**Kick-off: floor-mounted robot arm for heavy handling**

A foundry group wants a six-axis arm to move castings and loaded fixtures between furnaces, machines and conveyors. It runs its lines itself for two shifts a day and pays for every repair, so its own fitters must be able to change any motor in two hours and find the joint's zero again without re-teaching. We expect to build 150 a year.

What it must do:
- Carry 210 kg with a reach of 2.5 m, from the vertical axis to the wrist centre. The load is centred on the tool flange, with its centre of mass up to 250 mm in front.
- Swing through at least 300° at 90°/s. Move the arm joints at 75°/s, roll and tilt the wrist at 100°/s and turn the tool at 180°/s.
- Repeat a position within ±0.3 mm.
- Hold the load in any pose with the power off, and meet ISO 10218-1.
- Bring one signal line and one air line to the upper arm.

What it must fit:
- Tool flange ISO 9409-1-125-6-M10.
- Floor plates already laid, with eight M20 threads at (±310, ±238) and (±238, ±310) mm and four 16 mm pins at (±277, ±277).
- The group's 400 V cabinets, whose cables end in two size 16B rectangular plugs.
- Fork trucks with tines 150 by 50 mm, opening to 1,000 mm over their outsides. The arm may weigh 1,350 kg at most.
- Dust and splashing water: IP54.

The arm without its cabinet should cost us no more than €26,000 to make.

We have milling, turning, gear cutting, sheet metal, welding, printing and assembly in house. Foundries, forges, moulders, heat treaters and drive suppliers are within a day's drive.

---

**What 210 kg asks of each joint**

The load weighs 2,060 N. With 262 mm from wrist centre to flange, its centre lies 512 mm from the tilt axis, so J5 and J4 each see 2,060 × 0.512 = 1,055 N m, or about 1,100 with the hand's own weight. I share the reach between a lower arm of 1,040 and a forearm of 1,140 with its axis 215 above the elbow, and set the shoulder 316 ahead of the vertical axis. The load is then up to 1.67 m from J3. That is 3,440 N m, and about 4,470 with forearm and wrist.

J2 is the hard one. At full stretch the load alone asks 2,060 × 2.69 = 5,540 N m, and the empty arm adds about 4,800. A drive for 10,300 N m would be the dearest item on the machine. A parallel linkage would lead the forearm's 4,470 N m past J2 to the turret, but it adds a rod, a crank and two pivots to maintain, and its dead points keep the elbow's swing below 180°. I want 185°, to fold close in and to reach over backward. A gas spring between turret and lower arm gives as much relief and leaves the elbow free. With the arm 80° forward it has 19 kN on a lever of 248 mm, which gives 4.7 kN m and about balances the empty arm. The drive keeps some 5,600 N m.

I buy cycloidal reducers with their own main bearings, and the links hang on those bearings. Only the tilting hand has a second bearing, a thin one on its far side. At about 75% efficiency the motors give:

- J2: 40 N m × 201 × 0.75 = 6,000 N m, against 5,600 at full stretch.
- J3: 35 × 193 × 0.75 = 5,070, limited by the reducer to 4,900, against 4,470.
- J4 and J5: 11.5 N m through about 150:1 and 147:1, limited by the reducers to 1,225, against 1,100.
- J6: 11.5 × 81 × 0.75 = 700 N m. A centred load asks only for acceleration.
- J1: 40 × 145 × 0.75 = 4,400 N m, 11,000 at peak. I estimate 2,800 kg m² at full stretch, so it reaches 100°/s in about 0.45 s.

Every motor has a brake. J2's holds 60 × 201 = 12,000 N m, which is enough even if the spring loses its gas.

**Iron where it is balanced, aluminium where it is not**

At 150 a year the large pieces are sand castings. Weldments would need more hours and stress relief, and a metal mould a metre long would not pay back. The patterns ask for 3 mm of stock on machined faces and walls mostly 11 to 15 mm thick.

Base, turret, lower arm and wrist are ductile iron, which is cheap and stiff. The lower arm is a box beam on the right side only, with the J2 motor on the left. A forked arm would spread the tilt over two bearings, but needs a wider casting and a second bearing line. At its waist the box is about 285 by 130 with 15 mm walls, a section modulus of 790,000 mm³. Even the full 10.3 kN m gives only 13 MPa there. The weaker open pockets at both ends have still to be worked out.

The forearm is different, because J2 has at most 400 N m to spare, or 40 kg at the elbow. Its skin is roughly 1.0 m long, 1.05 m round and 12 mm thick: 34 kg in aluminium, 89 in iron. So it is cast in A356.

**Three drives through one forearm**

Putting the J5 and J6 motors at the wrist would move 22 kg forward by about 1.5 m. That costs J3 324 of its spare 430 N m and puts motors and leads where castings get knocked. I put all three wrist motors behind the elbow, 140 apart, and drive the wrist through nested shafts. Nothing electric goes beyond the forearm.

J4 and J5 drive the two tubes through spur gears of 36:76 and 41:71 teeth. Both pairs have 140 mm centres at module 2.5. J6's motor drives the inner rod through a bellows coupling. Mitre gears turn the J5 and J6 drives at the wrist.

Play ahead of a reducer is divided by it. Even in the spur pair that drives J1, 0.12 mm on a 122.5 mm radius and through 35.6:1 is only 0.08 mm at a load 3 m out. So the price can choose the gears. The spur gears are finish-hobbed in tempered 42CrMo4 and gas nitrided, not ground. The mitres have straight teeth, case-hardened and lapped in pairs, with shims to set the mesh. Most splines are bonded, and one on each shaft line slides so that the wrist can come off.

**Getting the leads past a 340° swing**

A loop round the foot at 400 mm radius would need 2.4 m of moving cable among falling castings. I lead the harness up the middle of J1 instead. That asks for a hollow reducer, with its motor 152.5 mm to the side on a 24:98 gear pair. The bundle is 43 mm across in an acetal liner of 64 bore. Its free 1,340 mm twists by 170°, or 127° a metre, and the cable is rated for 180. From the turret a 50 mm conduit runs in clamps up the lower arm to a bracket at the rear of the forearm, with the signal and air lines inside.

**When it hits the end of its travel**

A full-speed swing carries about 4.3 kJ. A rigid stop would pass that into the castings, so the J1 stop has a soft steel toe that bends by about 30 mm. J2 and J3 meet polyamide pads on steel cores. The stop and the pads are replaced after a crash, and the forces are estimates to be tested. J2's pads alone give 160 kN × 0.25 m = 40 kN m; what reaches J3 to J6 must be worked out, and the pads lengthened if it is too much.

**Putting it together, and taking it apart in a foundry**

The J1 reducer goes into the turret, which is screwed to the base from below. The J2 drive, lower arm, forearm, wrist and gas spring follow. The spring is pinned empty and then charged.

The J4 pinion clears the J5 wheel by 1.25 mm, so with the forearm level its motor draws straight out. The J6 coupling is loosened through plugged ports. For the J5 and J6 motors the rear gears' oil is drained first, because their openings lie partly or wholly below its level. Before a motor of J2 to J5 comes off, the arm or the wrist must be propped, because the joint's brake goes with it. A prop can't hold J2 down when the charged spring lifts the folded arm. So before J2's motor comes off, the spring's gas is let off through its charging valve while the brake holds the arm. The arm then rests on its prop, or near its balance on one at either side. The spring is charged again once the new motor's brake holds, with a charging set that comes with the arm. Each joint has a scale and a 6 mm reamed hole in either link. A two-pin gauge bridges the holes to find zero again. Gauge and charging set aren't in the parts list yet.

**Against the brief**

- *Load:* enough to the front by estimate, but so narrowly that the efficiency and motor heat of J2 and J3 are to be tested, with larger drives if they fall short. J2 holds 5,600 N m at full stretch and, by estimate, 5,800 with the lower arm about 60° forward, where the spring has less force and a shorter lever, against 6,000. Reaching over backward J2 sees about 7,200, which its motor may carry only for a short time. If the arm stays there, the brake holds it with 12,000. The brief doesn't ask for that reach, as J1 can turn the arm to face its work.
- *Reach:* met, 2,500 mm. The stretched links add up to 2,516, but J2 stops at 80° forward, which takes 16 off. With the shoulder only 300 ahead, the arm would miss by those 16. Shoulder and spring foot stand that much further forward in the turret, which adds no load to J2.
- *Swing:* met, 340°. A sliding J1 stop takes nothing from it, because it gives way beyond the 340°. The harness then twists by up to 200°, or 149° a metre.
- *Speeds:* the ratios allow J1 to J6 100, 85, 90, 120, 120 and 200°/s, with J4's motor at its 3,000 rpm limit. Lifting the full load at full stretch at 75°/s asks J2's 7.5 kW motor for 5,600 × 1.31 / 0.75 = 9.8 kW for a moment, and J3's 5.5 kW motor likewise for 4,470 × 1.31 / 0.75 = 7.8 kW, so the makers' torque curves must allow it, or the motors grow, before that is tested.
- *Repeatability, IP54, two-shift life, the two-hour motor change and finding zero without re-teaching:* to be tested. Life must first be worked out from a duty cycle, and IP54 needs a seal under the foot, which the model lacks.
- *Holding without power:* met by brake torque: J2 12,000 N m against 10,300 without its spring, J3 44 × 193 = 8,490 against 4,470, J4 and J5 at least 16 × 147 = 2,350 against 1,100.
- *ISO 10218-1:* missed, because a full-speed blow on the J1 stop overloads the bearings of the other joints. The rest is to be assessed with the cabinet.
- *Signal and air lines:* met, both end on the forearm's bracket.
- *Flange, floor pattern, 400 V supply and 16B plugs:* flange met, with six M10 on 125; voltage and plug size too, but the pin layout is to be agreed with the group. The floor bolts fit, but the 16 mm holes leave the four 16 mm pins no play and must be opened. Four of the floor bolts lie partly under the fork brackets, which come off while those bolts are tightened.
- *Fork tines:* met, with pockets 184 by 87 inside at 778 centres, so 150 mm tines span 928 of 1,000.
- *Mass:* met by estimate, 1,200 kg of 1,350, still to be weighed.
- *Cost:* not costed, so quotes have to be set against the €26,000 before release. Sand castings, bought reducers, unground spur gears and straight mitres serve it.

The weak spots are my own choices, and stay open. The one-sided arm tilts J2's bearings by up to 14.5 kN m of their 15 when J1 is at its peak. On an estimate that is too close, so J1's peak must come down or J2's reducer grow. Hitting the J1 stop, 0.3 m off the axis, takes 4.3 / 0.03 × 0.3 = 43 kN m, four times that peak and more than the bearings of J2 to J6 can take. So instead of bending by 30 mm the stop must slide by 150 along its arc, against steady friction, which brings the blow down to 4.3 / 0.15 × 0.3 = 8.6 kN m. J1's peak of 11 kN m would push it further, so the drive must cut out at first contact; friction and cut-out are to be worked out and tested together. Its track and its clamping have still to be worked out, and so has its place on the base: it needs 150 to either side, and the tower under the stop is only 160 wide. With the lower arm well forward, the folded wrist can reach the turret, so the controller must limit J2 and J3 together, which the model's ranges don't do yet. Nitriding and lapping go to outside suppliers.

The model that follows doesn't have the sliding stop yet, and can't be released without it.

design.py (build123d, millimetres) builds the pieces and their assembly, and ends with product, the parts list, where each made piece names the folder of its shop programs. Its other words: bodies: what moves as one, the first standing still; joins: how the copies of a body hold; joints: a tree, each at 0 in the pose drawn; loops: pins that close a linkage; couples: gears, screws, belts and cables; cables: drawn only; order: each copy with the way it comes from, and how far; show: about six seconds of the product at work; stands: false if it is held, hung or bolted down; mounted: what a wall, door or bench holds; yearly: how many are made in a year; spec: the ratings, loads, sizes and flows of such a product; drives: what moves each axis; tools: tool points with their payload. Part 1 of 6:

FILE: design.py
"""Six-axis handling robot, 210 kg at 2.5 m. It faces -x; its lower arm and balancer are on +y."""

import math
from collections import namedtuple
from functools import cache

from build123d import *


# ---------------------------------------------------------------- axes and pose
J2_AHEAD, J2_HEIGHT = 316, 660
ARM_LENGTH = 1040
ELBOW_OFFSET, FOREARM_LENGTH = 215, 1140
HAND_LENGTH = 262
LEAN, TILT = 30, 45  # lower arm back from upright, flange down from level

J2 = (-J2_AHEAD, J2_HEIGHT)
ARM = Location(Plane((J2[0], 0, J2[1]), (math.sin(math.radians(LEAN)), 0, math.cos(math.radians(LEAN))), (0, 1, 0)))  # x up the arm, z along J2
FOREARM = Pos((ARM * Pos(ARM_LENGTH, 0, 0)).position)  # origin on J3
WRIST = FOREARM * Pos(-FOREARM_LENGTH, 0, ELBOW_OFFSET)  # origin at the wrist centre
HAND = WRIST * Rot(0, 180 - TILT, 0)  # x toward the flange

# ---------------------------------------------------------------- shop standards
PITCH = {3: 0.5, 4: 0.7, 5: 0.8, 6: 1, 8: 1.25, 10: 1.5, 12: 1.75, 16: 2}
TAP_DRILL = {3: 2.5, 4: 3.3, 5: 4.2, 6: 5, 8: 6.8, 10: 8.5, 12: 10.2, 16: 14}
CLEARANCE = {3: 3.4, 4: 4.5, 5: 5.5, 6: 6.6, 8: 9, 10: 11, 12: 13.5, 16: 17.5}
HEAD = {3: 5.5, 4: 7, 5: 8.5, 6: 10, 8: 13, 10: 16, 12: 18, 16: 24}  # ISO 4762
HEXAGON_SOCKET = {3: 2.5, 4: 3, 5: 4, 6: 5, 8: 6, 10: 8, 12: 10, 16: 14}
COUNTERBORE = {4: 8, 5: 10, 6: 11, 8: 15, 10: 18, 12: 20, 16: 26}
STOCK = 3  # on the machined faces of castings
DRAFT = 1.5
WALL, EDGE_ROUND = 13, 4
BREAK = 0.5  # on turned edges, and on the milled ones that a hand meets
LEAD_IN, LEAD_ANGLE = 0.8, 30  # at the mouth of a milled fit
LEAD_DEPTH = LEAD_IN / math.tan(math.radians(LEAD_ANGLE))
PILOT_PLAY = 0.06  # comes off every spigot
SEAL_CONE = 20  # degrees, on a shaft that meets a lip, DIN 3760
PORT_SIZE, PORT_BORE, PORT_SINK = 10, 14, 9  # grease ports

WAYS = {"+X": (1, 0, 0), "-X": (-1, 0, 0), "+Y": (0, 1, 0), "-Y": (0, -1, 0), "+Z": (0, 0, 1), "-Z": (0, 0, -1)}


def facing(way, x=0, y=0, z=0):
    """The plane of a face that looks that way."""
    return Plane((x, y, z), (0, 1, 0) if "X" in way else (1, 0, 0), WAYS[way])


J2_AXIS, J3_AXIS, J4_AXIS = facing("+Y", J2[0], 0, J2[1]), facing("+Y"), facing("+X", 0, 0, ELBOW_OFFSET)  # on the turret, and on the forearm
J5_AXIS, NECK_AXIS = facing("+Y"), facing("+X")  # on the wrist


def radial(axis, angle, r, z):
    """The plane that touches a round face, r from that axis and z along it."""
    return Plane(axis.location * Rot(0, 0, angle) * Pos(r, 0, z) * Rot(0, 90, 0))


def polar(r, angle):
    return (r * math.cos(math.radians(angle)), r * math.sin(math.radians(angle)))


def ring(d, count, start=None):
    """Points on a pitch circle, straddling the axes."""
    return tuple(polar(d / 2, (180 / count if start is None else start) + 360 * k / count) for k in range(count))


def groups(*rows):
    """Three groups of points between the cranks of a reducer; a row is (circle, angles)."""
    return tuple(polar(d / 2, 120 * k + a) for k in range(3) for d, angles in rows for a in angles)


def corners(a, b):
    return [(a, b), (-a, b), (-a, -b), (a, -b)]


Holes = namedtuple("Holes", "plane points d depth tap tap_depth through bore bore_depth ream", defaults=(0, 0, False, 0, 0, False))
Seat = namedtuple("Seat", "plane d height core fit", defaults=(STOCK, 0, False))  # a machined round: the plane is its floor, core the cast hole in it
Step = namedtuple("Step", "outside inside")  # a turned piece: two chains of (r, z), from the low end up


def fitted(mouth, d, depth, core):
    """A bore that something fits in, with a lead-in."""
    return Seat(mouth.offset(-depth), d, depth, core, True)


def tapped(plane, points, size, depth, through=False):
    return Holes(plane, points, TAP_DRILL[size], depth if through else depth + math.ceil(2 * PITCH[size]), size, depth, through)


def cleared(plane, points, size, depth, sunk=0):
    return Holes(plane, points, CLEARANCE[size], depth, through=True, bore=COUNTERBORE[size] if sunk else 0, bore_depth=sunk)


def drilled(plane, points, d, depth):
    return Holes(plane, points, d, depth, through=True)


def reamed(plane, points, d, depth, through=False):
    return Holes(plane, points, d, depth, through=through, ream=True)


def ports(plane, points, depth):
    return tapped(plane, points, PORT_SIZE, depth, True)._replace(bore=PORT_BORE, bore_depth=PORT_SINK)


def gauge_hole(axis, angle, r, z, through=False):
    """For mastering. Each joint has one on either link, in line in the pose as drawn, where a two-pin gauge bridges them"""
    return reamed(radial(axis, angle, r, z), [(0, 0)], 6, 12 if through else 8, through)


def lead_in(shoulder):
    """A low shoulder is all chamfer, or keeps most of its face."""
    return 0 if shoulder < 0.15 else shoulder if shoulder <= BREAK else 0.2 if shoulder < 1.2 else BREAK


def chain(z, *steps, inner=False):
    """Turned diameters from z upward, each (d, to z), with a lead-in on every edge that faces an end."""
    way, points, radii = -1 if inner else 1, [], [d / 2 for d, _ in steps]
    for k, (r, (_, end)) in enumerate(zip(radii, steps)):
        below, above = ([way * (r - other) for other in side] for side in (radii[:k], radii[k + 1:]))
        low, high = (lead_in(min(side, default=2)) for side in (below, above))
        points += [(r - way * low, z), (r, z + low)] if low else [(r, z)]
        points += [(r, end - high), (r - way * high, end)] if high else [(r, end)]
        z = end
    return list(dict.fromkeys(points))


def stepped(z, outside, inside=None):
    return Step(chain(z, *outside), chain(z, *inside, inner=True) if inside else [(0, z), (0, outside[-1][1])])


def coned(step, d, small, way=1):
    """That diameter starts with a cone from the small one: at its low end, or with way -1 at its high end."""
    points = step.outside[::way]
    k = next(k for k, (r, _) in enumerate(points) if r == d / 2)
    z = points[k - 1][1]
    cone = [(small / 2, z), (d / 2, z + way * (d - small) / 2 / math.tan(math.radians(SEAL_CONE)))]
    return step._replace(outside=([p for p in points[:k] if p[1] != z] + cone + points[k + 1:])[::way])


# ---------------------------------------------------------------- bought drives, insides
Plug = namedtuple("Plug", "d thread pitch reach tail lead")
POWER_PLUG, WRIST_PLUG, ENCODER_PLUG = Plug(46, 40, 1.5, 80, 50, 14), Plug(34, 23, 1, 72, 42, 9), Plug(28, 17, 1, 66, 38, 7)
Motor = namedtuple("Motor", "name kg side notch length flange cap cap_length spigot circle screw shaft shaft_length key end_screw bearing socket plug")
SHOULDER_MOTOR = Motor("AC servo motor 180 frame, 400 V 7.5 kW, 40 N m, 3000 rpm max, 24 V brake 60 N m, absolute encoder, thermal protector, shaft seal", 37, 180, 30, 295, 20, 92, 44, 114.3, 200, 12, 35, 79, (10, 8, 56), 12, (40, 80, 18), 55, POWER_PLUG)
ELBOW_MOTOR = SHOULDER_MOTOR._replace(name="AC servo motor 180 frame, 400 V 5.5 kW, 35 N m, 3000 rpm max, 24 V brake 44 N m, absolute encoder, thermal protector, shaft seal", kg=31, length=260)
WRIST_MOTOR = Motor("AC servo motor 130 frame, 400 V 3 kW, 11.5 N m, 3000 rpm max, 24 V brake 16 N m, absolute encoder, thermal protector, shaft seal", 11, 130, 22, 165, 12, 86, 45, 110, 145, 8, 22, 58, (6, 6, 40), 8, (25, 52, 15), 28, WRIST_PLUG)
SHAFT_COLLAR, SPIGOT_HEIGHT, REAR_SHIELD, SHIELD_HUB, SOCKET_BOSS, SOCKET_THREAD = 6, 4, 8, 28, 12, 12
END_WASHERS = {8: (28, 8), 12: (44, 6)}  # diameter and thickness; they span a pinion's bore, and draw it onto the shaft's collar
CORD, CORD_GROOVE = 2, (2.7, 1.55)  # O-rings in a face

# z = 0 is the face that the case bears on; back, front and out are the case's two ends and the carrier's face; pin is the angle of the carrier's dowel
Reducer = namedtuple("Reducer", "name kg ratio od flange circle count screw body back front out carrier bolts bolt bore pin", defaults=(0,))
J1_REDUCER = Reducer("hollow cycloidal reducer size 500, 35.6:1, rated 4900 N m, main bearings 28000 N m", 110, 35.6, 490, 25, 455, 16, 16, 420, 40, 70, 90, 376, ring(320, 18), 16, 120)
J2_REDUCER = Reducer("cycloidal reducer size 600, 201:1, rated 6000 N m, main bearings 15000 N m", 78, 201, 370, 30, 342, 24, 12, 310, 23, 125, 150, 270, groups((228, (-27, -9, 9, 27)), (160, (-13, 13))), 16, 62, 45)
J3_REDUCER = Reducer("cycloidal reducer size 500, 193:1, rated 4900 N m, main bearings 11000 N m", 57, 193, 325, 25, 302, 24, 12, 280, 23, 90, 110, 250, groups((214, (-28, -14, 0, 14, 28)), (160, (-11, 11))), 12, 62, 45)
J4_REDUCER = Reducer("hollow cycloidal reducer size 125, 71:1, rated 1225 N m, main bearings 3400 N m", 20, 71, 244, 47, 224, 16, 8, 204, 30, 65, 75, 186, ring(156, 16), 8, 62)
J5_REDUCER = Reducer("cycloidal reducer size 125, 85:1, rated 1225 N m, main bearings 3400 N m", 13, 85, 210, 20, 194, 16, 8, 176, 35, 33, 40, 156, groups((122, (-30, -10, 10, 30))), 10, 50, 60)
J6_REDUCER = Reducer("cycloidal reducer size 70, 81:1, rated 700 N m, main bearings 2000 N m", 9, 81, 184, 20, 168, 16, 8, 150, 33, 38, 46, 132, ring(98, 12), 8, 26)
PILOT_DEPTH = 5  # of a carrier in the link that it is screwed to
CARRIER_CORDS = {J1_REDUCER: 200, J4_REDUCER: 132}  # O-rings in the faces of the hollow carriers
CLOCKING_PIN, CLOCKING_DEPTH = 6, 9  # each case and each carrier is located by its pilot and clocked by a diamond pin


def carrier_pin(reducer):
    return polar(math.hypot(*reducer.bolts[0]), reducer.pin)


def case_pin_hole(face, reducer):
    return reamed(face, [(reducer.circle / 2, 0)], CLOCKING_PIN, CLOCKING_DEPTH)


def carrier_pin_hole(face, reducer):
    """In the face that looks at the carrier."""
    x, y = carrier_pin(reducer)
    return reamed(face, [(x, -y)], CLOCKING_PIN, CLOCKING_DEPTH)


# ---------------------------------------------------------------- gears and splines
Gear = namedtuple("Gear", "module teeth backlash")
# The rear pairs, at up to 16 m/s, run in oil. The mitres are case-hardened and lapped in pairs, and each has a shim that sets its depth.
J1_PINION_TEETH, J1_WHEEL_TEETH = Gear(2.5, 24, 0.06), Gear(2.5, 98, 0.06)
J4_PINION_TEETH, J4_WHEEL_TEETH = Gear(2.5, 36, 0.06), Gear(2.5, 76, 0.06)  # this pinion is small enough to pass the J5 wheel
J5_PINION_TEETH, J5_WHEEL_TEETH = Gear(2.5, 41, 0.06), Gear(2.5, 71, 0.06)
SIDE_GEAR_TEETH, IDLER_TEETH = Gear(2, 30, 0.05), Gear(2, 22, 0.05)
# One spline on each of the three shafts slides, where the wrist goes on. All the others are bonded with retaining compound, and have no play.
J4_SPLINE, J5_SPLINE, J6_SPLINE = Gear(1, 42, 0.04), Gear(1, 27, 0.04), Gear(1, 13, 0.04)
Mitre = namedtuple("Mitre", "module teeth backlash width front back")  # front, back: the blank's faces, from the apex
J5_MITRE, J6_MITRE = Mitre(4, 19, 0.1, 14, 31, 46), Mitre(3, 16, 0.08, 10, 19, 29)
PRESSURE_ANGLE = 20
HOB_RUNOUT = 11


def tip(gear):
    return gear.module * (gear.teeth + 2)


def root(gear):
    return gear.module * (gear.teeth - 2.5)


def minor(spline):
    """The bore of a splined hub."""
    return spline.module * (spline.teeth - 2)


def centres(a, b):
    return a.module * (a.teeth + b.teeth) / 2


J1_MOTOR_X = centres(J1_PINION_TEETH, J1_WHEEL_TEETH)
MOTOR_PITCH = centres(J4_PINION_TEETH, J4_WHEEL_TEETH)
IDLER_X = centres(SIDE_GEAR_TEETH, IDLER_TEETH)
CROSS_X = 2 * IDLER_X

# ---------------------------------------------------------------- bearings and rings (bore, outside, width)
CENTRE_BEARING, SLEEVE_SEAL = (100, 125, 13), (80, 100, 8)
J4_BEARING, J5_BEARING, WHEEL_BEARING, TAIL_BEARING = (45, 68, 12), (30, 55, 13), (30, 62, 16), (15, 42, 13)
NOSE_SEAL, REAR_SEAL, WHEEL_SEAL, TAIL_SEAL = (45, 72, 8), (55, 72, 8), (40, 68, 7), (15, 47, 7)
NOSE_BEARING, CROSS_BEARING, IDLER_BEARING = (20, 42, 12), (20, 42, 12), (15, 28, 7)
NEEDLE_CUP, NEEDLE_PLAY, NEEDLE_PRESS = (15, 21, 16), 0.02, 0.03  # its seat is R6, as a thin tube asks
TRUNNION_BEARING, TRUNNION_SEAL = (80, 100, 10), (85, 100, 9)
EYE_BEARING, EYE_CLIP = (45, 85, 28), (77.8, 87.4, 1)
# circlips to DIN 471 and 472: groove, free edge, thickness, at the lugs. Those of J4 and J5 have no lugs, and so lie inside a bearing's shoulder.
J4_CLIP, J5_CLIP, J6_CLIP = (42.8, 47.4, 1.5), (28, 32.6, 1.5), (14.3, 18.7, 1, 21.5)
SEAT_CLIP_45, SEAT_CLIP_30 = (42.5, 52, 1.75, 55.9), (28.6, 35.6, 1.5, 38.6)
BORE_CLIP_62, BORE_CLIP_42 = (65, 54, 2, 50.4), (44.5, 36.3, 1.75, 32.7)
WHEEL_WASHER, TAIL_WASHER = (30, 42, 2.5), (15, 21, 1.5)  # DIN 988; they give an inner ring its shoulder on a slim shaft
TOOTHED_WASHERS, EARTH_WASHER = {6: (6.4, 11, 0.7), 8: (8.4, 15, 0.8)}, (8.4, 16, 1.6)  # DIN 6798 A, ISO 7089
DOWELS = {20: (60, 30), 8: (24, 12), CLOCKING_PIN: (16, 8), 4: (10, 7)}  # length, and how deep it is pressed
SHIM = 0.5  # under a cartridge's flange or behind a mitre gear; it is chosen at assembly to set the mesh
J5_SHIM, NOSE_SHIM, J6_SHIM = (30, 42, SHIM), (20, 28, SHIM), (15, 21, SHIM)  # DIN 988
GROOVE_PLAY, END_PLAY, RING_PRESS = 0.1, 0.4, 0.01  # a ring that turns with a gear or shaft is pressed on a ground seat
BOND_GAP = 0.03  # where no anvil reaches, a ground seat slides together and is bonded with anaerobic retaining compound
CENTRE_SEAT, J4_SEAT, J5_SEAT, TAIL_SEAT = (size[0] + RING_PRESS for size in (CENTRE_BEARING, J4_BEARING, J5_BEARING, TAIL_BEARING))

# ---------------------------------------------------------------- base
FOOT, FOOT_ROUND, FOOT_HEIGHT = 696, 864, 27
FLOOR_HOLES, FLOOR_PINS = corners(310, 238) + corners(238, 310), corners(277, 277)
FLOOR_SPOTS = [facing("+Z", x, y, FOOT_HEIGHT) for x, y in FLOOR_HOLES]
CONE_FOOT, CONE_NECK, CONE_HEIGHT, CONE_BLEND, BASE_TOP = 322, 215, 177, 16, 235
BASE_DECK_D = 2 * (CONE_NECK - 2)
BASE_DECK, BASE_OPENING = 200, 304  # underside of the top plate and radius of the open foot
RIB_ANGLES, RIB_WIDTH, RIB_TOE, RIB_TOP = (60, 120, 150, 210, 240, 300), 14, 385, (262, 108)
BOX_END, BOX_WIDTH, BOX_HEIGHT, BOX_WINDOW = 400, 350, 146, (300, 110)
TOWER_END, TOWER_WIDTH, TOWER_TOP, TOWER_BLEND = 392, 160, 228, 5
FORK_PAD, FORK_PAD_END, FORK_Z = 230, 315, 130
FORK_SCREWS = [(0, -290), (90, -290), (-90, -290), (90, -258), (-90, -258)]
PANEL, PANEL_THICKNESS, PANEL_CORNER = (344, 138), 4, 4
PANEL_SCREWS = [(y, z) for y in (-163, 0, 163) for z in (-61, 61)]
PANEL_FACE = facing("+X", BOX_END, 0, BOX_HEIGHT / 2)
SLEEVE_CIRCLE = 98
SLEEVE_SCREWS = ring(SLEEVE_CIRCLE, 4)
STOP_X, STOP_SCREWS, STOP_DOWELS = 368, [(-27, 60), (-27, -60)], [(0, 53), (0, -53)]
TOWER_DECK = 34
J1_FACE = facing("-Z", z=BASE_TOP - PILOT_DEPTH + J1_REDUCER.out)
BASE_UNDER = facing("-Z", z=BASE_DECK)
# J1's old grease leaves by a sump under the reducer and a plug under the turret's skirt
SUMP, SUMP_WIDTH, SUMP_DEPTH, DRAIN_SIZE, DRAIN_Z = (46, 84), 22, 16, 16, 215  # the sump's two radii, ahead of the axis
HARNESS_R, ANCHOR_ANGLE, GUIDE_ANGLE = 160, 300, 160  # the harness hangs under the deck
EARTH_BOLT_AT, BOND_POINTS = (251, -251), [(95, 50), (100, 0)]  # outside on the foot, and seen from under the deck
BASE_SEATS = {
    "top": Seat(facing("+Z", z=BASE_TOP), 2 * CONE_NECK + 4, core=74),
    "carrier": fitted(facing("+Z", z=BASE_TOP), J1_REDUCER.carrier, PILOT_DEPTH, 74),
    "deck": Seat(BASE_UNDER, 360, core=74),
    "sleeve": fitted(BASE_UNDER, SLEEVE_SEAL[0], 32, 74),
    "earth": Seat(facing("+Z", *EARTH_BOLT_AT, FOOT_HEIGHT - 2), 24, 2),
}
BASE_HOLES = {
    "floor": Holes(facing("+Z", z=FOOT_HEIGHT), FLOOR_HOLES, 24, FOOT_HEIGHT, through=True, bore=44, bore_depth=2),
    "pins": drilled(facing("+Z", z=FOOT_HEIGHT), FLOOR_PINS, 16, FOOT_HEIGHT),
    "carrier": cleared(BASE_UNDER, J1_REDUCER.bolts, J1_REDUCER.bolt, 30),
    "sleeve": tapped(BASE_UNDER, SLEEVE_SCREWS, 6, 14),
    "forks": tapped(facing("+Z", z=FORK_Z), FORK_SCREWS + [(x, -y) for x, y in FORK_SCREWS], 16, 26),
    "stop": tapped(facing("+Z", STOP_X, 0, TOWER_TOP), STOP_SCREWS, 10, 22),
    "punch": drilled(facing("+Z", STOP_X, 0, TOWER_TOP), STOP_DOWELS, 10, TOWER_DECK),  # the dowels stand on a shoulder, and are driven out from below
    "stop dowels": reamed(facing("+Z", STOP_X, 0, TOWER_TOP), STOP_DOWELS, 20, DOWELS[20][1]),
    "carrier pin": carrier_pin_hole(BASE_SEATS["carrier"].plane, J1_REDUCER),
    "gauge": gauge_hole(Plane.XY, 135, CONE_NECK - 1, 215),
    "panel": tapped(PANEL_FACE, PANEL_SCREWS, 6, 12),
    "drain": tapped(radial(Plane.XY, 180, CONE_NECK - 1, DRAIN_Z), [(0, 0)], DRAIN_SIZE, 22)._replace(depth=CONE_NECK - SUMP[1] + 4),
    "harness": tapped(BASE_UNDER, [polar(HARNESS_R, -angle) for angle in (ANCHOR_ANGLE, GUIDE_ANGLE)], 8, 18),
    "earth": tapped(BASE_SEATS["earth"].plane, [(0, 0)], 8, 16),
    "bonds": tapped(BASE_UNDER, BOND_POINTS, 6, 13),
}

# connector panel: two rectangular housings of size 16B, two round fittings and the holder of the back-up cell
SOCKETS, SOCKET_WINDOW, SOCKET_SCREWS = [(-114, 0), (-26, 0)], (35, 86), corners(16, 51.5)
SOCKET_FLANGE, SOCKET_BODY, HOOD, LATCH = (43, 113.5, 5), (43, 93.5, 27), (43, 93.5, 72), (22, 8, 10, 38)  # a latch's width, thickness, from and to
FITTINGS, HOLDER_AT, HOLDER_THREAD = {(56, 24): 20, (136, 24): 12}, (100, 24), 20
BOARD, BOARD_AT, BOARD_POSTS, POST_HEIGHT = (140, 44, 1.6), (76, -22), corners(65, 17), 10
BOARD_PLUGS = [(-55, 0), (8, 0), (54, -8), (26, 12)]  # from the cabinet, brakes, encoder back-up, cell
EARTH_AT, LUG = (-70, 0), (12, 1, 22)  # the earth stud; a lug's ring, thickness and reach

# fork brackets and J1 stop
FORK_LENGTH, FORK_INNER, FORK_OUTER, FORK_THICKNESS, FORK_CLEAR, FORK_CORNER = 470, 225, 487, 12, 252, 50
POCKET_LENGTH, POCKET_WIDTH, POCKET_HEIGHT, POCKET_WALL, POCKET_BEND = 100, 196, 93, 6, 8
STOP_HEAD, STOP_HEEL, STOP_HEIGHT = (-40, 30, 146), (40, 40), 32  # the head's front, back and width; the heel's end and width
STOP_TOE, STOP_TAPER = (-89, -10, 28), 9  # its tip, its root and the tip's width; it tapers, so that it yields along its length
STOP_RELIEF = (41, 49)  # the ears stand this far out at the toe's root and at their ends
STOP_PAD, STOP_PAD_X = (34, 24, 6), 22  # rubber, on both flanks, that far from the toe's tip
STOP_COVER_SHEET, STOP_COVER_X, STOP_NOTCH = 2, -8, (44, 24, 26)  # the notch's mouth, floor and depth
STOP_COVER = (72, STOP_HEAD[2] + 2 * STOP_COVER_SHEET, STOP_HEIGHT + STOP_COVER_SHEET)
STOP_COVER_Z, COVER_SCREWS, COVER_SCREW_Z = STOP_HEIGHT + 2 * STOP_COVER_SHEET, (-15, 20), 9  # its bends clear the stop's edges

# ---------------------------------------------------------------- turret
SKIRT_R, SKIRT_BOTTOM, SKIRT_TOP, DECK_R, DECK_Z = 275, 240, 348, 215, 386
LEFT_FACE, RIGHT_FACE, CHEEK = -144, 92, 36
DRUM_R, CHEEK_R, RECESS_R = 196, 203, 153
PEDESTAL = [(-586, 512), (-593, 432), (-538, 335), (-481, 291), (-200, 291), (-130, 400), (-130, 660), (-416, 660), (-456, 512)]
FRONT_RIB = [(-587, 495), (-456, 495), (-416, 680), (-517, 688)]
BAR_LENGTH, BAR_TOP, BAR_HOLES = 300, 886, 264
WELL_FRONT, WELL_REAR, WELL_RIM, WELL_SLANT = -95, 274, 506, 634  # the left rim lies on x + z = WELL_SLANT
WELL_PLAN = [(246, 120, 16), (175, 124, 120), (105, 146, 120), (-20, 146, 90), (-112, RIGHT_FACE - 4), (-185, RIGHT_FACE - 4), (-185, LEFT_FACE), (105, LEFT_FACE, 120), (175, -124, 120), (246, -120, 16)]
WELL_ROOM = [(237, 106, 8), (173, 110, 120), (103, 132, 110), (-16, 132, 70), (WELL_FRONT, 84, 30), (WELL_FRONT, -130, 34), (103, -130, 110), (173, -110, 120), (237, -106, 8)]
WELL_SCOOP = [(WELL_FRONT + 1, 700), (-66, 590, 120), (-22, WELL_RIM + 1, 70)]
WELL_FLOOR, J1_PAD = 450, 475
GEAR_ROOM = (378, 432)
CORNER_CORE_X = -85  # the pedestal's core reaches round the gear room to here, which keeps the wall even
DOG, DOG_WIDTH = [(-265, 242), (-298, 242), (-298, 266), (-326, 296), (-265, 296)], 48  # it meets only the end of the J1 stop's toe
FOOT_PIVOT, PIVOT_FACE, PIVOT_BOSS = (-376, 405), 345, 104
BRACKET_ROOT = [(-551, 425), (-551, 350), (-486, 295), (-150, 295), (-150, 425)]
BRACKET_TIP = [(-441, 420), (-441, 375), (-411, 338), (-304, 325), (-304, 420)]
BRACKET_WEB, WEB_Z = [(-558, 80), (-558, 170), (-454, 328), (-291, 328), (-110, 170), (-110, 80)], (402, 432)
J2_MOTOR_FACE, J2_FACE = facing("-Y", J2[0], -65, J2[1]), facing("+Y", J2[0], 45, J2[1])
J1_MOTOR_FACE = facing("+Z", J1_MOTOR_X, 0, J1_PAD)
WELL_FACE = facing("+Z", z=WELL_FLOOR)
MOTOR_WALL, MOTOR_PAD, PAD_CORNER, COVER_D, COVER_CIRCLE = 25, 184, 27, 170, 150
COVER_HOLES = ring(COVER_CIRCLE, 8, 0)
# Two buffers meet end to end, with 48 of polyamide between their posts. J2's 2.4 kJ crush it by 29 at up to 160 kN; the core would tip at 195. The pads are then replaced.
BUFFER, BUFFER_CORNER, BUFFER_SCREWS = (68, 52, 40), 15, [(-15, 0), (15, 0)]
BUFFER_PAD, BUFFER_FOOT, BUFFER_POST = 4, 12, (20, 40, 36, 6)  # the pad's skirt; the core's foot, and its post with the corner
BUFFER_SPIGOT, BUFFER_THREAD, BUFFER_BOSS = 8, 23, 40  # the core stands in a pocket, which takes the shear; the boss under it
BUFFER_BOSS_D, J2_BUFFER_R, J3_BUFFER_R = 80, 250, 210


def buffer_face(plane, r, angle):
    """The seat of a buffer, at radius r about a joint, lying along the blow."""
    return Plane(plane.location * Rot(0, 0, angle) * Pos(r, 0, 0) * Rot(0, 0, 90))


def buffer_seat(plane, height=STOCK):
    return Seat(plane, BUFFER_BOSS_D + 6, height)


def buffer_holes(plane, wall=0):
    """In the pocket's floor; they run through a wall of that thickness."""
    return tapped(plane.offset(-BUFFER_SPIGOT), BUFFER_SCREWS, 12, wall - BUFFER_SPIGOT if wall else BUFFER_THREAD, bool(wall))


def motor_screws(motor):
    return ring(motor.circle, 4)


TURRET_BUFFER_Y = 105
TURRET_BUFFERS = [buffer_face(facing("+Y", J2[0], TURRET_BUFFER_Y, J2[1]), J2_BUFFER_R, angle) for angle in (151, -12)]
TURRET_CLAMPS = [Plane((*polar(SKIRT_R - 4, a), 428), (0, 0, 1), (*polar(1, a), 0)) for a in (-16, 19)]
FOOT_PIN_FACE = facing("+Y", FOOT_PIVOT[0], PIVOT_FACE, FOOT_PIVOT[1])
PIN_DEPTH, PIN_SCREWS = 48, ring(73, 4)
TURRET_SEATS = {
    "J1 face": Seat(J1_FACE, J1_REDUCER.od + 6, core=J1_REDUCER.body - 2 * STOCK),
    "J1 pilot": fitted(J1_FACE, J1_REDUCER.body, 30, J1_REDUCER.body - 2 * STOCK),
    "J1 spigot": fitted(J1_MOTOR_FACE, SHOULDER_MOTOR.spigot, 46, 108),
    "cover": Seat(WELL_FACE, COVER_D + 4, core=119),
    "centre bearing": fitted(facing("-Z", z=GEAR_ROOM[1]), CENTRE_BEARING[1], 22, 119),
    "J2 motor": Seat(J2_MOTOR_FACE, 250, core=108),
    "J2 spigot": fitted(J2_MOTOR_FACE, SHOULDER_MOTOR.spigot, MOTOR_WALL + 1, 108),
    "J2 face": Seat(J2_FACE, J2_REDUCER.od + 4, RIGHT_FACE - 45 + 1, 304),
    "J2 pilot": fitted(J2_FACE, J2_REDUCER.body, 36, 304),
    "pivot": Seat(FOOT_PIN_FACE, PIVOT_BOSS + 4, core=39),
    "pin": fitted(FOOT_PIN_FACE, EYE_BEARING[0], 50, 39),
    **{f"buffer {k}": buffer_seat(face) for k, face in enumerate(TURRET_BUFFERS)},
}
TURRET_HOLES = {
    "J1 case": tapped(J1_FACE, ring(J1_REDUCER.circle, J1_REDUCER.count), J1_REDUCER.screw, 32),
    "J1 motor": tapped(J1_MOTOR_FACE, motor_screws(SHOULDER_MOTOR), 12, 24),
    "cover": tapped(WELL_FACE, COVER_HOLES, 6, WELL_FLOOR - GEAR_ROOM[1], True),
    "J1 ports": ports(WELL_FACE.offset(STOCK), [(36, 112), (36, -112), (-62, -90), (-4, 112)], 21),
    "J2 case": tapped(J2_FACE, ring(J2_REDUCER.circle, J2_REDUCER.count), J2_REDUCER.screw, 24),
    "J2 motor": tapped(J2_MOTOR_FACE, motor_screws(SHOULDER_MOTOR), 12, MOTOR_WALL, True),
    "J2 ports": ports(J2_MOTOR_FACE.offset(STOCK), ring(274, 4, 0), MOTOR_WALL + STOCK),
    "pin": tapped(FOOT_PIN_FACE, PIN_SCREWS, 6, 12),
    "bars": tapped(facing("+Z", J2[0], (LEFT_FACE + RIGHT_FACE) / 2, BAR_TOP), corners(BAR_HOLES / 2, (RIGHT_FACE - LEFT_FACE - CHEEK) / 2), 8, 16),
    "J1 pin": case_pin_hole(J1_FACE, J1_REDUCER),
    "J2 pin": case_pin_hole(J2_FACE, J2_REDUCER),
    "J1 gauge": gauge_hole(Plane.XY, 135, SKIRT_R, 262),
    "J2 gauge": gauge_hole(J2_AXIS, 200, DRUM_R, 30),
    "drain": drilled(facing("+X", WELL_REAR, 0, WELL_FLOOR + STOCK + 5.5), [(0, 0)], 10, 15),  # of the well
    **{f"buffer {k}": buffer_holes(face) for k, face in enumerate(TURRET_BUFFERS)},
    **{f"clamp {k}": tapped(face, [(0, 0)], 8, 13, True) for k, face in enumerate(TURRET_CLAMPS)},
}

# J1 drive, in the turret's heights
CENTRE_GEAR_Z, J1_GEAR_WIDTH, CENTRE_SCREWS = 388, 28, ring(122, 8)
CENTRE_BEARING_Z, CENTRE_REGISTER = WELL_FLOOR - 18, 100
CENTRE_GEAR = stepped(CENTRE_GEAR_Z, [(tip(J1_WHEEL_TEETH), CENTRE_GEAR_Z + J1_GEAR_WIDTH), (106, CENTRE_BEARING_Z), (CENTRE_SEAT, CENTRE_BEARING_Z + CENTRE_BEARING[2])],
                      [(CENTRE_REGISTER, CENTRE_GEAR_Z + 6), (86, CENTRE_BEARING_Z + CENTRE_BEARING[2])])
CENTRE_GEAR_HOLES = [cleared(facing("+Z", z=CENTRE_GEAR_Z + J1_GEAR_WIDTH), CENTRE_SCREWS, 8, J1_GEAR_WIDTH)]
J1_PINION_END = J1_PAD - CENTRE_GEAR_Z + 1  # the pinions lie along their motor's shaft, from its flange
J1_PINION = stepped(SHAFT_COLLAR, [(52, J1_PINION_END - J1_GEAR_WIDTH - 2), (tip(J1_PINION_TEETH), J1_PINION_END)], [(SHOULDER_MOTOR.shaft, J1_PINION_END)])
J1_WASHER_SPIGOT = J1_PINION_END - SHOULDER_MOTOR.shaft_length - 1  # it stands in the pinion's bore, clear of the shaft's end
J1_WASHER = stepped(-J1_WASHER_SPIGOT, [(SHOULDER_MOTOR.shaft - PILOT_PLAY, 0), END_WASHERS[12]], [(CLEARANCE[12], END_WASHERS[12][1])])
COVER_THICKNESS, COVER_CORD = 12, 130
# The harness leaves the sleeve through a grommet in the cover's collar, and twists below it. Rain runs off to the well's drain
GROMMET, GROMMET_Z, GROMMET_SQUEEZE = (96, 12), 14, 1
CONDUIT_AT, LEADS_AT = (0, 16), {1: ((9.5, -17.5), (22, -7.5)), 2: ((-9.5, -17.5), (-22, -7.5))}  # a motor's power and encoder leads
COLLAR_TOP = GROMMET_Z + GROMMET[1]
WELL_COVER = stepped(END_PLAY - 5, [(CENTRE_BEARING[1] - PILOT_PLAY, 0), (COVER_D, COVER_THICKNESS), (112, COLLAR_TOP)],
                     [(118, -1), (SLEEVE_SEAL[1], SLEEVE_SEAL[2] - 1), (88, GROMMET_Z), (GROMMET[0], COLLAR_TOP)])
WELL_COVER_HOLES = [cleared(facing("+Z", z=COVER_THICKNESS), COVER_HOLES, 6, COVER_THICKNESS, 6)]
SLEEVE_FLANGE, SLEEVE_FLANGE_D, SLEEVE_BORE, SLEEVE_LENGTH = 8, 114, 70, WELL_FLOOR + GROMMET_Z - 2 - BASE_DECK
SLEEVE_D, SLEEVE_CORD, SLEEVE_GROOVE = SLEEVE_SEAL[0] - PILOT_PLAY, 77, 12  # its O-ring lies in the base's bore
CABLE_SLEEVE = coned(stepped(-SLEEVE_FLANGE, [(SLEEVE_FLANGE_D, 0), (SLEEVE_D, SLEEVE_GROOVE), (SLEEVE_SEAL[0] - 2 * CORD_GROOVE[1], SLEEVE_GROOVE + CORD_GROOVE[0]), (SLEEVE_D, SLEEVE_LENGTH)],
                             [(SLEEVE_BORE, SLEEVE_LENGTH)]), SLEEVE_D, 75, -1)
LINER_BORE, LINER_FLANGE, LINER_MOUTHS, LINER_SCREWS = 64, 10, (10, 2), ring(SLEEVE_CIRCLE, 4, 0)  # its mouths' radii, below and above
SLEEVE_UNDER, LINER_UNDER = facing("-Z", z=-SLEEVE_FLANGE), facing("-Z", z=-SLEEVE_FLANGE - LINER_FLANGE)
CABLE_SLEEVE_HOLES = [cleared(SLEEVE_UNDER, SLEEVE_SCREWS, 6, SLEEVE_FLANGE), tapped(SLEEVE_UNDER, LINER_SCREWS, 5, SLEEVE_FLANGE, True)]
LINER_OUTSIDE = chain(LINER_UNDER.origin.Z, (SLEEVE_FLANGE_D, -SLEEVE_FLANGE), (SLEEVE_BORE - 0.4, SLEEVE_LENGTH))
LINER_HOLES = [cleared(LINER_UNDER, LINER_SCREWS, 5, LINER_FLANGE, 5.5), drilled(LINER_UNDER, SLEEVE_SCREWS, COUNTERBORE[6], LINER_FLANGE)]
HARNESS_WRAP, HARNESS_GUIDE = (43, 50, 30), (46, 49, 32)  # in the two clamps under the deck

# ---------------------------------------------------------------- lower arm: x along it, y across, z outward
ARM_PARTING, ARM_WAIST_X = 232, 600
ARM_PLANS = {90: (176, 142, 156), ARM_PARTING: (180, 146, 160), 390: (156, 132, 128)}  # height: shoulder radius, half depth at the waist, elbow radius
ARM_INNER = [(-200, 150), (60, 152), (230, 168), (600, 200), (840, 181), (1040, 152), (1220, 146)]
ARM_OUTER = [(-200, 288), (60, 330), (770, 330), (1220, 240)]
ARM_ROUNDS = (26, 11)  # inner and outer edges
ARM_WEDGE = [(544, -127), (544, -119), (688, -68), (772, -68), (772, -127)]
WEDGE_TOP = 378
SHOULDER_HUB, ELBOW_HUB = (172, 97), (157, 128)  # radius, inner end
SHOULDER_RECESS, ELBOW_RECESS = (146, 215, 56, 186), (126, -190, 56, 196)  # radius, tail's centre from the axis, its radius and floor
J2_CARRIER_Z, J3_CARRIER_Z = 45 + J2_REDUCER.out, 75 + J3_REDUCER.out
SHOULDER_WEB, ELBOW_WEB = 40, 28
GATE_PAD = (60, 26)  # where the runner is cut off
ROD_PIVOT = 670
ROD_PIN_FACE = facing("+Z", ROD_PIVOT, 0, PIVOT_FACE)
SHOULDER_SEAT, ELBOW_SEAT = facing("+Z", z=J2_CARRIER_Z + SHOULDER_WEB), facing("+Z", ARM_LENGTH, 0, J3_CARRIER_Z + ELBOW_WEB)
ARM_BUFFERS = [buffer_face(facing("-Z", z=153), J2_BUFFER_R, 18), buffer_face(facing("-Z", ARM_LENGTH, 0, 176), J3_BUFFER_R, 157)]
BUFFER_LAND = [(110, -100), (272, -122, 14), (272, 92, 14), (110, 108)]  # the flat under the shoulder's buffer
ARM_CLAMPS = [facing("+Z", x, y, 332) for x, y in ((452, 124), (745, 108))]
ARM_EARTH = facing("+Z", 700, 104, 332)  # under the conduit
ARM_SEATS = {
    "J2 carrier": fitted(facing("-Z", z=J2_CARRIER_Z - PILOT_DEPTH - STOCK), J2_REDUCER.carrier, PILOT_DEPTH + STOCK, 60),
    "J3 carrier": fitted(facing("-Z", ARM_LENGTH, 0, J3_CARRIER_Z - PILOT_DEPTH - STOCK), J3_REDUCER.carrier, PILOT_DEPTH + STOCK, 60),
    "J2 bolts": Seat(SHOULDER_SEAT, 264, core=60),
    "J3 bolts": Seat(ELBOW_SEAT, 234, core=60),
    "pivot": Seat(ROD_PIN_FACE, PIVOT_BOSS + 4, core=39),
    "pin": fitted(ROD_PIN_FACE, EYE_BEARING[0], 50, 39),
    "earth": Seat(ARM_EARTH, 28),
    **{f"buffer {k}": buffer_seat(face) for k, face in enumerate(ARM_BUFFERS)},
}
ARM_HOLES = {
    "J2 bolts": cleared(SHOULDER_SEAT, J2_REDUCER.bolts, J2_REDUCER.bolt, SHOULDER_WEB),
    "J3 bolts": cleared(ELBOW_SEAT, J3_REDUCER.bolts, J3_REDUCER.bolt, ELBOW_WEB),
    "J2 windows": drilled(SHOULDER_SEAT, ring(176, 3, 60), 48, SHOULDER_WEB),
    "J3 windows": drilled(ELBOW_SEAT, ring(168, 3, 60), 40, ELBOW_WEB),
    "pin": tapped(ROD_PIN_FACE, PIN_SCREWS, 6, 12),
    "lower drains": drilled(facing("+Z", z=SHOULDER_RECESS[3]), [(215, 30), (250, 10)], 8.5, SHOULDER_RECESS[3] - ARM_BUFFERS[0].origin.Z),
    "upper drains": drilled(facing("+Z", z=ELBOW_RECESS[3]), [(868, -20), (868, 20)], 8.5, 22),
    "wedge": tapped(facing("+Z", 755, -92, 336), [(0, 0)], 8, 11),
    "earth": tapped(ARM_EARTH, [(0, 0)], 6, 18, True),
    "J2 pin": carrier_pin_hole(ARM_SEATS["J2 carrier"].plane, J2_REDUCER),
    "J3 pin": carrier_pin_hole(ARM_SEATS["J3 carrier"].plane, J3_REDUCER),
    "J2 gauge": gauge_hole(Plane.XY, 290 - LEAN, SHOULDER_HUB[0] - 3, 115, True),
    "J3 gauge": gauge_hole(facing("+Z", ARM_LENGTH), 135 - LEAN, ELBOW_HUB[0] - 3, 140, True),
    **{f"buffer {k}": buffer_holes(face) for k, face in enumerate(ARM_BUFFERS)},
    **{f"clamp {k}": tapped(face, [(0, 0)], 8, 18) for k, face in enumerate(ARM_CLAMPS)},
}
ARM_MOUTHS = {joint: [(seat.plane, seat.core), *((Plane(seat.plane.location * Pos(at)), windows.d) for at in windows.points)]  # edges that a hand meets in the recesses
              for joint, seat, windows in ((joint, ARM_SEATS[f"{joint} bolts"], ARM_HOLES[f"{joint} windows"]) for joint in ("J2", "J3"))}
ARM_MOUTHS["J2"].append((SHOULDER_SEAT.offset(STOCK), ARM_SEATS["J2 bolts"].d))

# ---------------------------------------------------------------- balancer: z from the foot eye to the rod eye
BALANCER_Y, BARREL_D, BARREL_END, ROD_D, EYE_D, EYE_WIDTH = 386, 90, 548, 45, 124, (-29, 21)
FOOT_SHANK, ROD_SHANK, ROD_NECK = 72, 86, 64
ROD_EYE_AT = (ARM * Pos(ROD_PIVOT, 0, BALANCER_Y)).position
FOOT_EYE_AT = Vector(FOOT_PIVOT[0], BALANCER_Y, FOOT_PIVOT[1])
BALANCER_LENGTH = (ROD_EYE_AT - FOOT_EYE_AT).length
BALANCER = Location(Plane(FOOT_EYE_AT, (0, 1, 0), ROD_EYE_AT - FOOT_EYE_AT))
JOURNAL_Z, PIN_PRESS, PIN_FLANGE, CAP_SCREWS = 27, 0.07, 7, ring(28, 4)
PIN_END = JOURNAL_Z + EYE_BEARING[2]
BALANCER_PIN = stepped(-PIN_DEPTH, [(EYE_BEARING[0] + PIN_PRESS, 0), (90, PIN_FLANGE), (55, JOURNAL_Z), (EYE_BEARING[0], PIN_END - 0.5)])
BALANCER_PIN_HOLES = [tapped(facing("+Z", z=PIN_END - 0.5), CAP_SCREWS, 6, 18), cleared(facing("+Z", z=PIN_FLANGE), PIN_SCREWS, 6, PIN_FLANGE, 4)]
CAP_HEIGHT = 17
BALANCER_CAP = stepped(0, [(55, 9), (120, CAP_HEIGHT)])
BALANCER_CAP_HOLES = [cleared(facing("+Z", z=CAP_HEIGHT), CAP_SCREWS, 6, CAP_HEIGHT, 7)]

# conduit and its clamps: split rings that grip it, so that J2 and J3 each have a loop of fixed length
CONDUIT_D, CLAMP_D, CLAMP_CENTRE, CLAMP_WIDTH = 50, 68, 44, 22
CLAMP_POSTS = (76, 26)  # the tall one lets the gas spring pass under it
CLAMP_BORE, CLAMP_MOUTH, CLAMP_ACROSS, CLAMP_SCREWS = CONDUIT_D - 0.5, 1.5, 76, [(-31.5, 0), (31.5, 0)]
CLAMP_SEAT, CLAMP_CAP_SEAT = 9, 12  # under the screws' heads
TALL_POST, POST = (stepped(0, [(22, height)], [(CLEARANCE[8], height)]) for height in CLAMP_POSTS)

# ---------------------------------------------------------------- forearm: origin on J3
REAR_X, NOSE_X, NOSE_R, NOSE_SEAM = 230, -770, 127, -670
FOREARM_ROWS = [  # x, half width, bottom, top, upper and lower corner radius
    (NOSE_SEAM - 6, 124, 91, 339, 120, 120), (-520, 123, 89, 343, 114, 114), (-420, 121, 66, 347, 106, 100), (-320, 120, 20, 352, 92, 74),
    (-220, 120, -26, 357, 68, 44), (-140, 120, -44, 372, 46, 28), (-40, 120, -40, 410, 32, 18), (50, 120, -34, 446, 26, 14),
    (120, 120, -32, 456, 24, 12), (REAR_X + STOCK, 120, -32, 456, 24, 12)]
FOREARM_WALL, SIDE_Y, BARREL_Y = 12, 123, 118
SIDE_PAD, SIDE_PAD_HOLES = (194, 205, 68, 344), [(x, z) for x in (-23, 23) for z in (-153, 0, 153)]  # x and z of its middle, width, height
BARREL_R, BARREL_INNER_R, ELBOW_RECESS_R = 178, 168, 154
ELBOW_PAD_R, ELBOW_LOBE_R, POST_BLEND = 174, 44, 8  # the raised face round J3 runs out to both buffers
POST_X, POST_SIZE, POST_TOP, MOUNT_PITCH, REAR_MOUNT_X = -250, (168, 48), 456, 60, 146
# A lip seal in each bulkhead shuts the oil of the rear gears, and the grease of J4 and the wrist, off from the dry hollow between them
REAR_WALL, REAR_BULKHEAD, NOSE_BULKHEAD, REAR_OPENING_R = 18, (52, 85), (-693, -664), 100.5
REAR_SEAL_FACE, NOSE_SEAL_FACE = facing("+X", REAR_BULKHEAD[1], 0, ELBOW_OFFSET), facing("-X", NOSE_BULKHEAD[0], 0, ELBOW_OFFSET)
SEAL_DEPTH, CLIP_ROOM = 9, 4
REAR_FACE, NOSE_FACE = facing("+X", REAR_X, 0, ELBOW_OFFSET), facing("-X", NOSE_X, 0, ELBOW_OFFSET)
J3_MOTOR_FACE, J3_FACE = facing("-Y", y=-45), facing("+Y", y=75)
PAD_PROUD = 2
PLATE_SCREWS = [(y, z) for y in (-88, 88) for z in (-220, -105, 105, 205)]
BRACKET_SCREWS = PLATE_SCREWS[-2:]
CORE_VENTS = corners(64, 30)  # the casting is cleaned out and held down through them; then they are plugged
PLATE_DOWELS = [(-88, 160), (88, -165)]
FOREARM_BUFFER_PLACES, FOREARM_BUFFER_Y, FOREARM_BOSS = ((J3_BUFFER_R, 210), (J3_BUFFER_R, -51)), 127, 27
FOREARM_BUFFERS = [buffer_face(facing("+Y", y=FOREARM_BUFFER_Y), r, a) for r, a in FOREARM_BUFFER_PLACES]
COUPLING, COUPLING_SCREW = (66, 204, 271, 23), (23, 9.5)  # diameter, from, to, length of a hub; a screw, off the axis and from the end of its hub
LEVEL_PORT = facing("+Y", COUPLING[1] + COUPLING_SCREW[1], FOREARM_ROWS[-1][1], ELBOW_OFFSET - COUPLING_SCREW[0])  # for the oil's level, and the key that shuts the coupling on the rod
FOREARM_SEATS = {
    "J3 motor": Seat(J3_MOTOR_FACE, 250, core=108),
    "J3 spigot": fitted(J3_MOTOR_FACE, ELBOW_MOTOR.spigot, MOTOR_WALL + 1, 108),
    "J3 face": Seat(J3_FACE, J3_REDUCER.od + 5, SIDE_Y - 75 + 1, J3_REDUCER.body - 2 * STOCK),
    "J3 pilot": fitted(J3_FACE, J3_REDUCER.body, 36, J3_REDUCER.body - 2 * STOCK),
    "nose": Seat(NOSE_FACE, 2 * NOSE_R + 4, core=198),
    "J4 pilot": fitted(NOSE_FACE, J4_REDUCER.body, 34, 198),
    "nose seal": fitted(NOSE_SEAL_FACE, NOSE_SEAL[1], SEAL_DEPTH, 60),
    "nose bearing": fitted(NOSE_SEAL_FACE.offset(-SEAL_DEPTH), J4_BEARING[1], CLIP_ROOM + J4_BEARING[2], 60),
    "rear seal": fitted(REAR_SEAL_FACE, REAR_SEAL[1], SEAL_DEPTH, 60),
    "rear bearing": fitted(REAR_SEAL_FACE.offset(-SEAL_DEPTH), J4_BEARING[1], CLIP_ROOM + J4_BEARING[2], 60),
    **{f"buffer {k}": buffer_seat(face) for k, face in enumerate(FOREARM_BUFFERS)},
}

FOREARM_HOLES = {
    "J3 case": tapped(J3_FACE, ring(J3_REDUCER.circle, J3_REDUCER.count), J3_REDUCER.screw, 28),
    "J3 motor": tapped(J3_MOTOR_FACE, motor_screws(ELBOW_MOTOR), 12, MOTOR_WALL, True),
    "J3 ports": ports(J3_MOTOR_FACE.offset(-PAD_PROUD), ring(216, 4, 0), MOTOR_WALL - PAD_PROUD),
    "J4 case": tapped(NOSE_FACE, ring(J4_REDUCER.circle, J4_REDUCER.count), J4_REDUCER.screw, 21),
    "plate": tapped(REAR_FACE, PLATE_SCREWS, 8, REAR_WALL, True),
    "dowels": reamed(REAR_FACE, PLATE_DOWELS, 8, 13),
    "rear vents": tapped(REAR_SEAL_FACE, CORE_VENTS, PORT_SIZE, 14)._replace(depth=REAR_BULKHEAD[1] - REAR_BULKHEAD[0] + 1),
    "nose vents": tapped(NOSE_SEAL_FACE, CORE_VENTS, PORT_SIZE, 14)._replace(depth=NOSE_BULKHEAD[1] - NOSE_BULKHEAD[0] + 1),
    "drain": tapped(facing("-Z", 195, 0, FOREARM_ROWS[-1][2]), [(0, 0)], PORT_SIZE, 14, True),  # of the rear gears
    "level": tapped(LEVEL_PORT, [(0, 0)], PORT_SIZE, 14)._replace(depth=26),
    **{f"nose port {k}": tapped(radial(J4_AXIS, angle, NOSE_R, -712), [(0, 0)], PORT_SIZE, 14, True) for k, angle in enumerate((235, 305))},
    "J3 pin": case_pin_hole(J3_FACE, J3_REDUCER),
    "J4 pin": case_pin_hole(NOSE_FACE, J4_REDUCER),
    "J3 gauge": gauge_hole(J3_AXIS, 45, BARREL_R - 1.5, 60),
    "J4 gauge": gauge_hole(J4_AXIS, 270, NOSE_R, NOSE_X + 14),
    "post": tapped(facing("+Z", POST_X, 0, POST_TOP), [(0, y * MOUNT_PITCH) for y in (-1, 0, 1)], 8, 14),
    "top": tapped(facing("+Z", REAR_MOUNT_X, 0, POST_TOP), [(0, y * MOUNT_PITCH) for y in (-1, 0, 1)], 8, 10),
    "side": tapped(facing("-Y", SIDE_PAD[0], -SIDE_Y, SIDE_PAD[1]), SIDE_PAD_HOLES, 6, 8),
    "neck": tapped(facing("-Y", -562, -SIDE_Y - 0.5, 206), [(-40, 0), (40, 0)], 5, 7),
    **{f"buffer {k}": buffer_holes(face, FOREARM_BOSS) for k, face in enumerate(FOREARM_BUFFERS)},
}

# motor plate, spacer and conduit bracket: z out of the rear face, x across, y up from the J4 line
PLATE, PLATE_MIDDLE, PLATE_THICKNESS, PLATE_CORNER = (224, 476), -7, 15, 14
MOTOR_PLACES = [(0, MOTOR_PITCH), (0, 0), (0, -MOTOR_PITCH)]
PLATE_TOP = facing("+Z", z=PLATE_THICKNESS)
PLATE_HOLES = [
    cleared(PLATE_TOP, PLATE_SCREWS, 8, PLATE_THICKNESS),
    tapped(PLATE_TOP, [(x, y + z) for _, z in MOTOR_PLACES for x, y in motor_screws(WRIST_MOTOR)], 8, PLATE_THICKNESS, True),
    reamed(PLATE_TOP, PLATE_DOWELS, 8, PLATE_THICKNESS, True),
    tapped(PLATE_TOP, [(-84, 0), (78, -42)], PORT_SIZE, PLATE_THICKNESS, True)]  # to fill and vent the rear gears
PLATE_CORD = [(107, 40, 20), (76, 82, 20), (76, 212, 16)]  # a quarter of its seal's way
SPACER_HEIGHT, SPACER_CORNER = 40, 12
SPACER_HOLES = [cleared(facing("+Z", z=SPACER_HEIGHT), motor_screws(WRIST_MOTOR), 8, SPACER_HEIGHT)]
SPACER_PORT = tapped(facing("-X", -WRIST_MOTOR.side / 2, -COUPLING_SCREW[0], COUPLING[2] - COUPLING_SCREW[1] - REAR_X - PLATE_THICKNESS),
                     [(0, 0)], PORT_SIZE, 14)._replace(depth=42)  # for the key that shuts the coupling on the motor
BRACKET_X, BRACKET_Y, BRACKET_LENGTH, BRACKET_ROUND = (68, 120), (-20, 239), 236, 12
BRACKET_GAP, BRACKET_POCKET_CORNER = 0.5, 11
BRACKET_POCKET = (-4, 227, 27, 190, 44)  # y from, to; z from, to; depth
BRACKET_FITTINGS = {(182, 70): CONDUIT_D, (162, 138): 20, (162, 176): 12}  # (y, z): hole; the first is the conduit's gland
BRACKET_OUTLET = (90, 76, 30)  # x, z and width of the leads' way out below
BRACKET_TIES = [(-5, 8), (161, 8)]

# rear gears and nested shafts, along the forearm's x
# Each wheel is pressed on a ground pilot of its tube, up to the bearing, and its spline is bonded. It holds the bearing and the seal of the shaft within.
REAR_GEAR_WIDTH, J4_GEAR_X, J5_GEAR_X, HUB_SPLINE = 20, 126, 170, 14
J4_HUB, J5_HUB = (REAR_BULKHEAD[1] - SEAL_DEPTH - CLIP_ROOM, 108), (132, 167)  # from the bearing to the snap ring
J4_WHEEL_END, J5_WHEEL_END, TAIL_X = J4_GEAR_X + REAR_GEAR_WIDTH, 200, 174
WHEEL_X, TAIL_END = J5_HUB[0] - WHEEL_BEARING[2], TAIL_X + TAIL_BEARING[2]
WHEEL_SEAL_X, TAIL_SEAL_X = J4_WHEEL_END - WHEEL_SEAL[2] - 1, J5_WHEEL_END - TAIL_SEAL[2] - 0.5
J4_PILOT, J5_PILOT = J4_BEARING[0] - RING_PRESS, J5_BEARING[0] - RING_PRESS


def located(size, x, shoulder, clip, seal_x):
    """The bores round an outer ring that starts at x: its shoulder, its seat, its circlip's groove and the land before the seal."""
    seat = size[1] - RING_PRESS
    return [(shoulder, x), (seat, x + size[2]), (clip[0], x + size[2] + clip[2] + GROOVE_PLAY), (seat, seal_x - 1)]


J4_WHEEL = coned(stepped(J4_HUB[0], [(REAR_SEAL[0], 90), (76, J4_GEAR_X), (tip(J4_WHEEL_TEETH), J4_WHEEL_END)],
                         [(J4_PILOT, J4_HUB[1] - HUB_SPLINE), (minor(J4_SPLINE), J4_HUB[1]), *located(WHEEL_BEARING, WHEEL_X, 55, BORE_CLIP_62, WHEEL_SEAL_X), (WHEEL_SEAL[1], J4_WHEEL_END)]), REAR_SEAL[0], 51)
J5_WHEEL = coned(stepped(J5_HUB[0], [(WHEEL_SEAL[0], 150), (58, J5_GEAR_X), (tip(J5_WHEEL_TEETH), J5_GEAR_X + REAR_GEAR_WIDTH), (58, J5_WHEEL_END)],
                         [(J5_PILOT, J5_HUB[1] - HUB_SPLINE), (minor(J5_SPLINE), J5_HUB[1]), *located(TAIL_BEARING, TAIL_X, 35, BORE_CLIP_42, TAIL_SEAL_X), (TAIL_SEAL[1], J5_WHEEL_END)]), WHEEL_SEAL[0], 36.5)


def rear_pinion(gear, gear_x):
    end = REAR_X + PLATE_THICKNESS - gear_x + 1
    return stepped(SHAFT_COLLAR, [(46, end - REAR_GEAR_WIDTH - 2), (tip(gear), end)], [(WRIST_MOTOR.shaft, WRIST_MOTOR.shaft_length + 1), (32, end)])


PINION_WIDTHS = (J1_GEAR_WIDTH + 2, REAR_GEAR_WIDTH + 2)
J4_PINION, J5_PINION = rear_pinion(J4_PINION_TEETH, J4_GEAR_X), rear_pinion(J5_PINION_TEETH, J5_GEAR_X)
REAR_WASHER = stepped(0, [END_WASHERS[8]], [(CLEARANCE[8], END_WASHERS[8][1])])


def clipped(spline, clip, x, way=1):
    """The groove of a circlip that bears at x, and the spline's short end beyond it, as turned steps."""
    far = x + way * (clip[2] + GROOVE_PLAY)
    return [(clip[0], far), (tip(spline), far + 2)] if way > 0 else [(tip(spline), far), (clip[0], x)]


def clip_start(clip, x):
    return x - clip[2] - GROOVE_PLAY - 2


SPLIT_X, SPLINE_LENGTH = -768, 19  # where the wrist's shafts meet the forearm's
J4_TUBE_START, J4_FRONT_SEAT = -735, NOSE_BULKHEAD[0] + SEAL_DEPTH + CLIP_ROOM
J4_FRONT_CLIP = J4_FRONT_SEAT - END_PLAY
J4_TUBE = stepped(J4_TUBE_START, [
    (tip(J4_SPLINE), J4_TUBE_START + SPLINE_LENGTH), (root(J4_SPLINE), J4_TUBE_START + SPLINE_LENGTH + HOB_RUNOUT),
    (J4_SEAT, J4_FRONT_CLIP - 2), (SEAT_CLIP_45[0], J4_FRONT_CLIP), (J4_SEAT, J4_FRONT_SEAT + J4_BEARING[2] + END_PLAY),
    (50, J4_HUB[0] - J4_BEARING[2]), (J4_SEAT, J4_HUB[1] - HUB_SPLINE - HOB_RUNOUT), (root(J4_SPLINE), J4_HUB[1] - HUB_SPLINE), (tip(J4_SPLINE), J4_HUB[1]),
    *clipped(J4_SPLINE, J4_CLIP, J4_HUB[1])], [(35, J4_HUB[1] + J4_CLIP[2] + GROOVE_PLAY + 2)])
# J6's line runs in three sealed needle cups, on hardened and ground tracks. Its longest span of 650 is critical near 4,500 rpm, and it turns at 2,700.
# The J5 tube's front end rides in its sleeve. Cones on tube and rod lift them into their splines while the wrist goes on.
J5_BAR, J5_BORE, J6_BAR, NEEDLE_TRACK = 32, 20, 16, NEEDLE_CUP[0] - RING_PRESS
TUBE_CUP_DEPTH, SHAFT_CUP_DEPTH = 150, 50
J5_TUBE_ENDS = (SPLIT_X + 1, J5_HUB[1] + J5_CLIP[2] + GROOVE_PLAY + 2)
Stub = namedtuple("Stub", "shaft shaft_length key")
ROD_TAIL = Stub(14, 225, (5, 5, 16))
TAIL_CLIPS = (TAIL_X - TAIL_WASHER[2], TAIL_END + TAIL_WASHER[2])  # where they bear
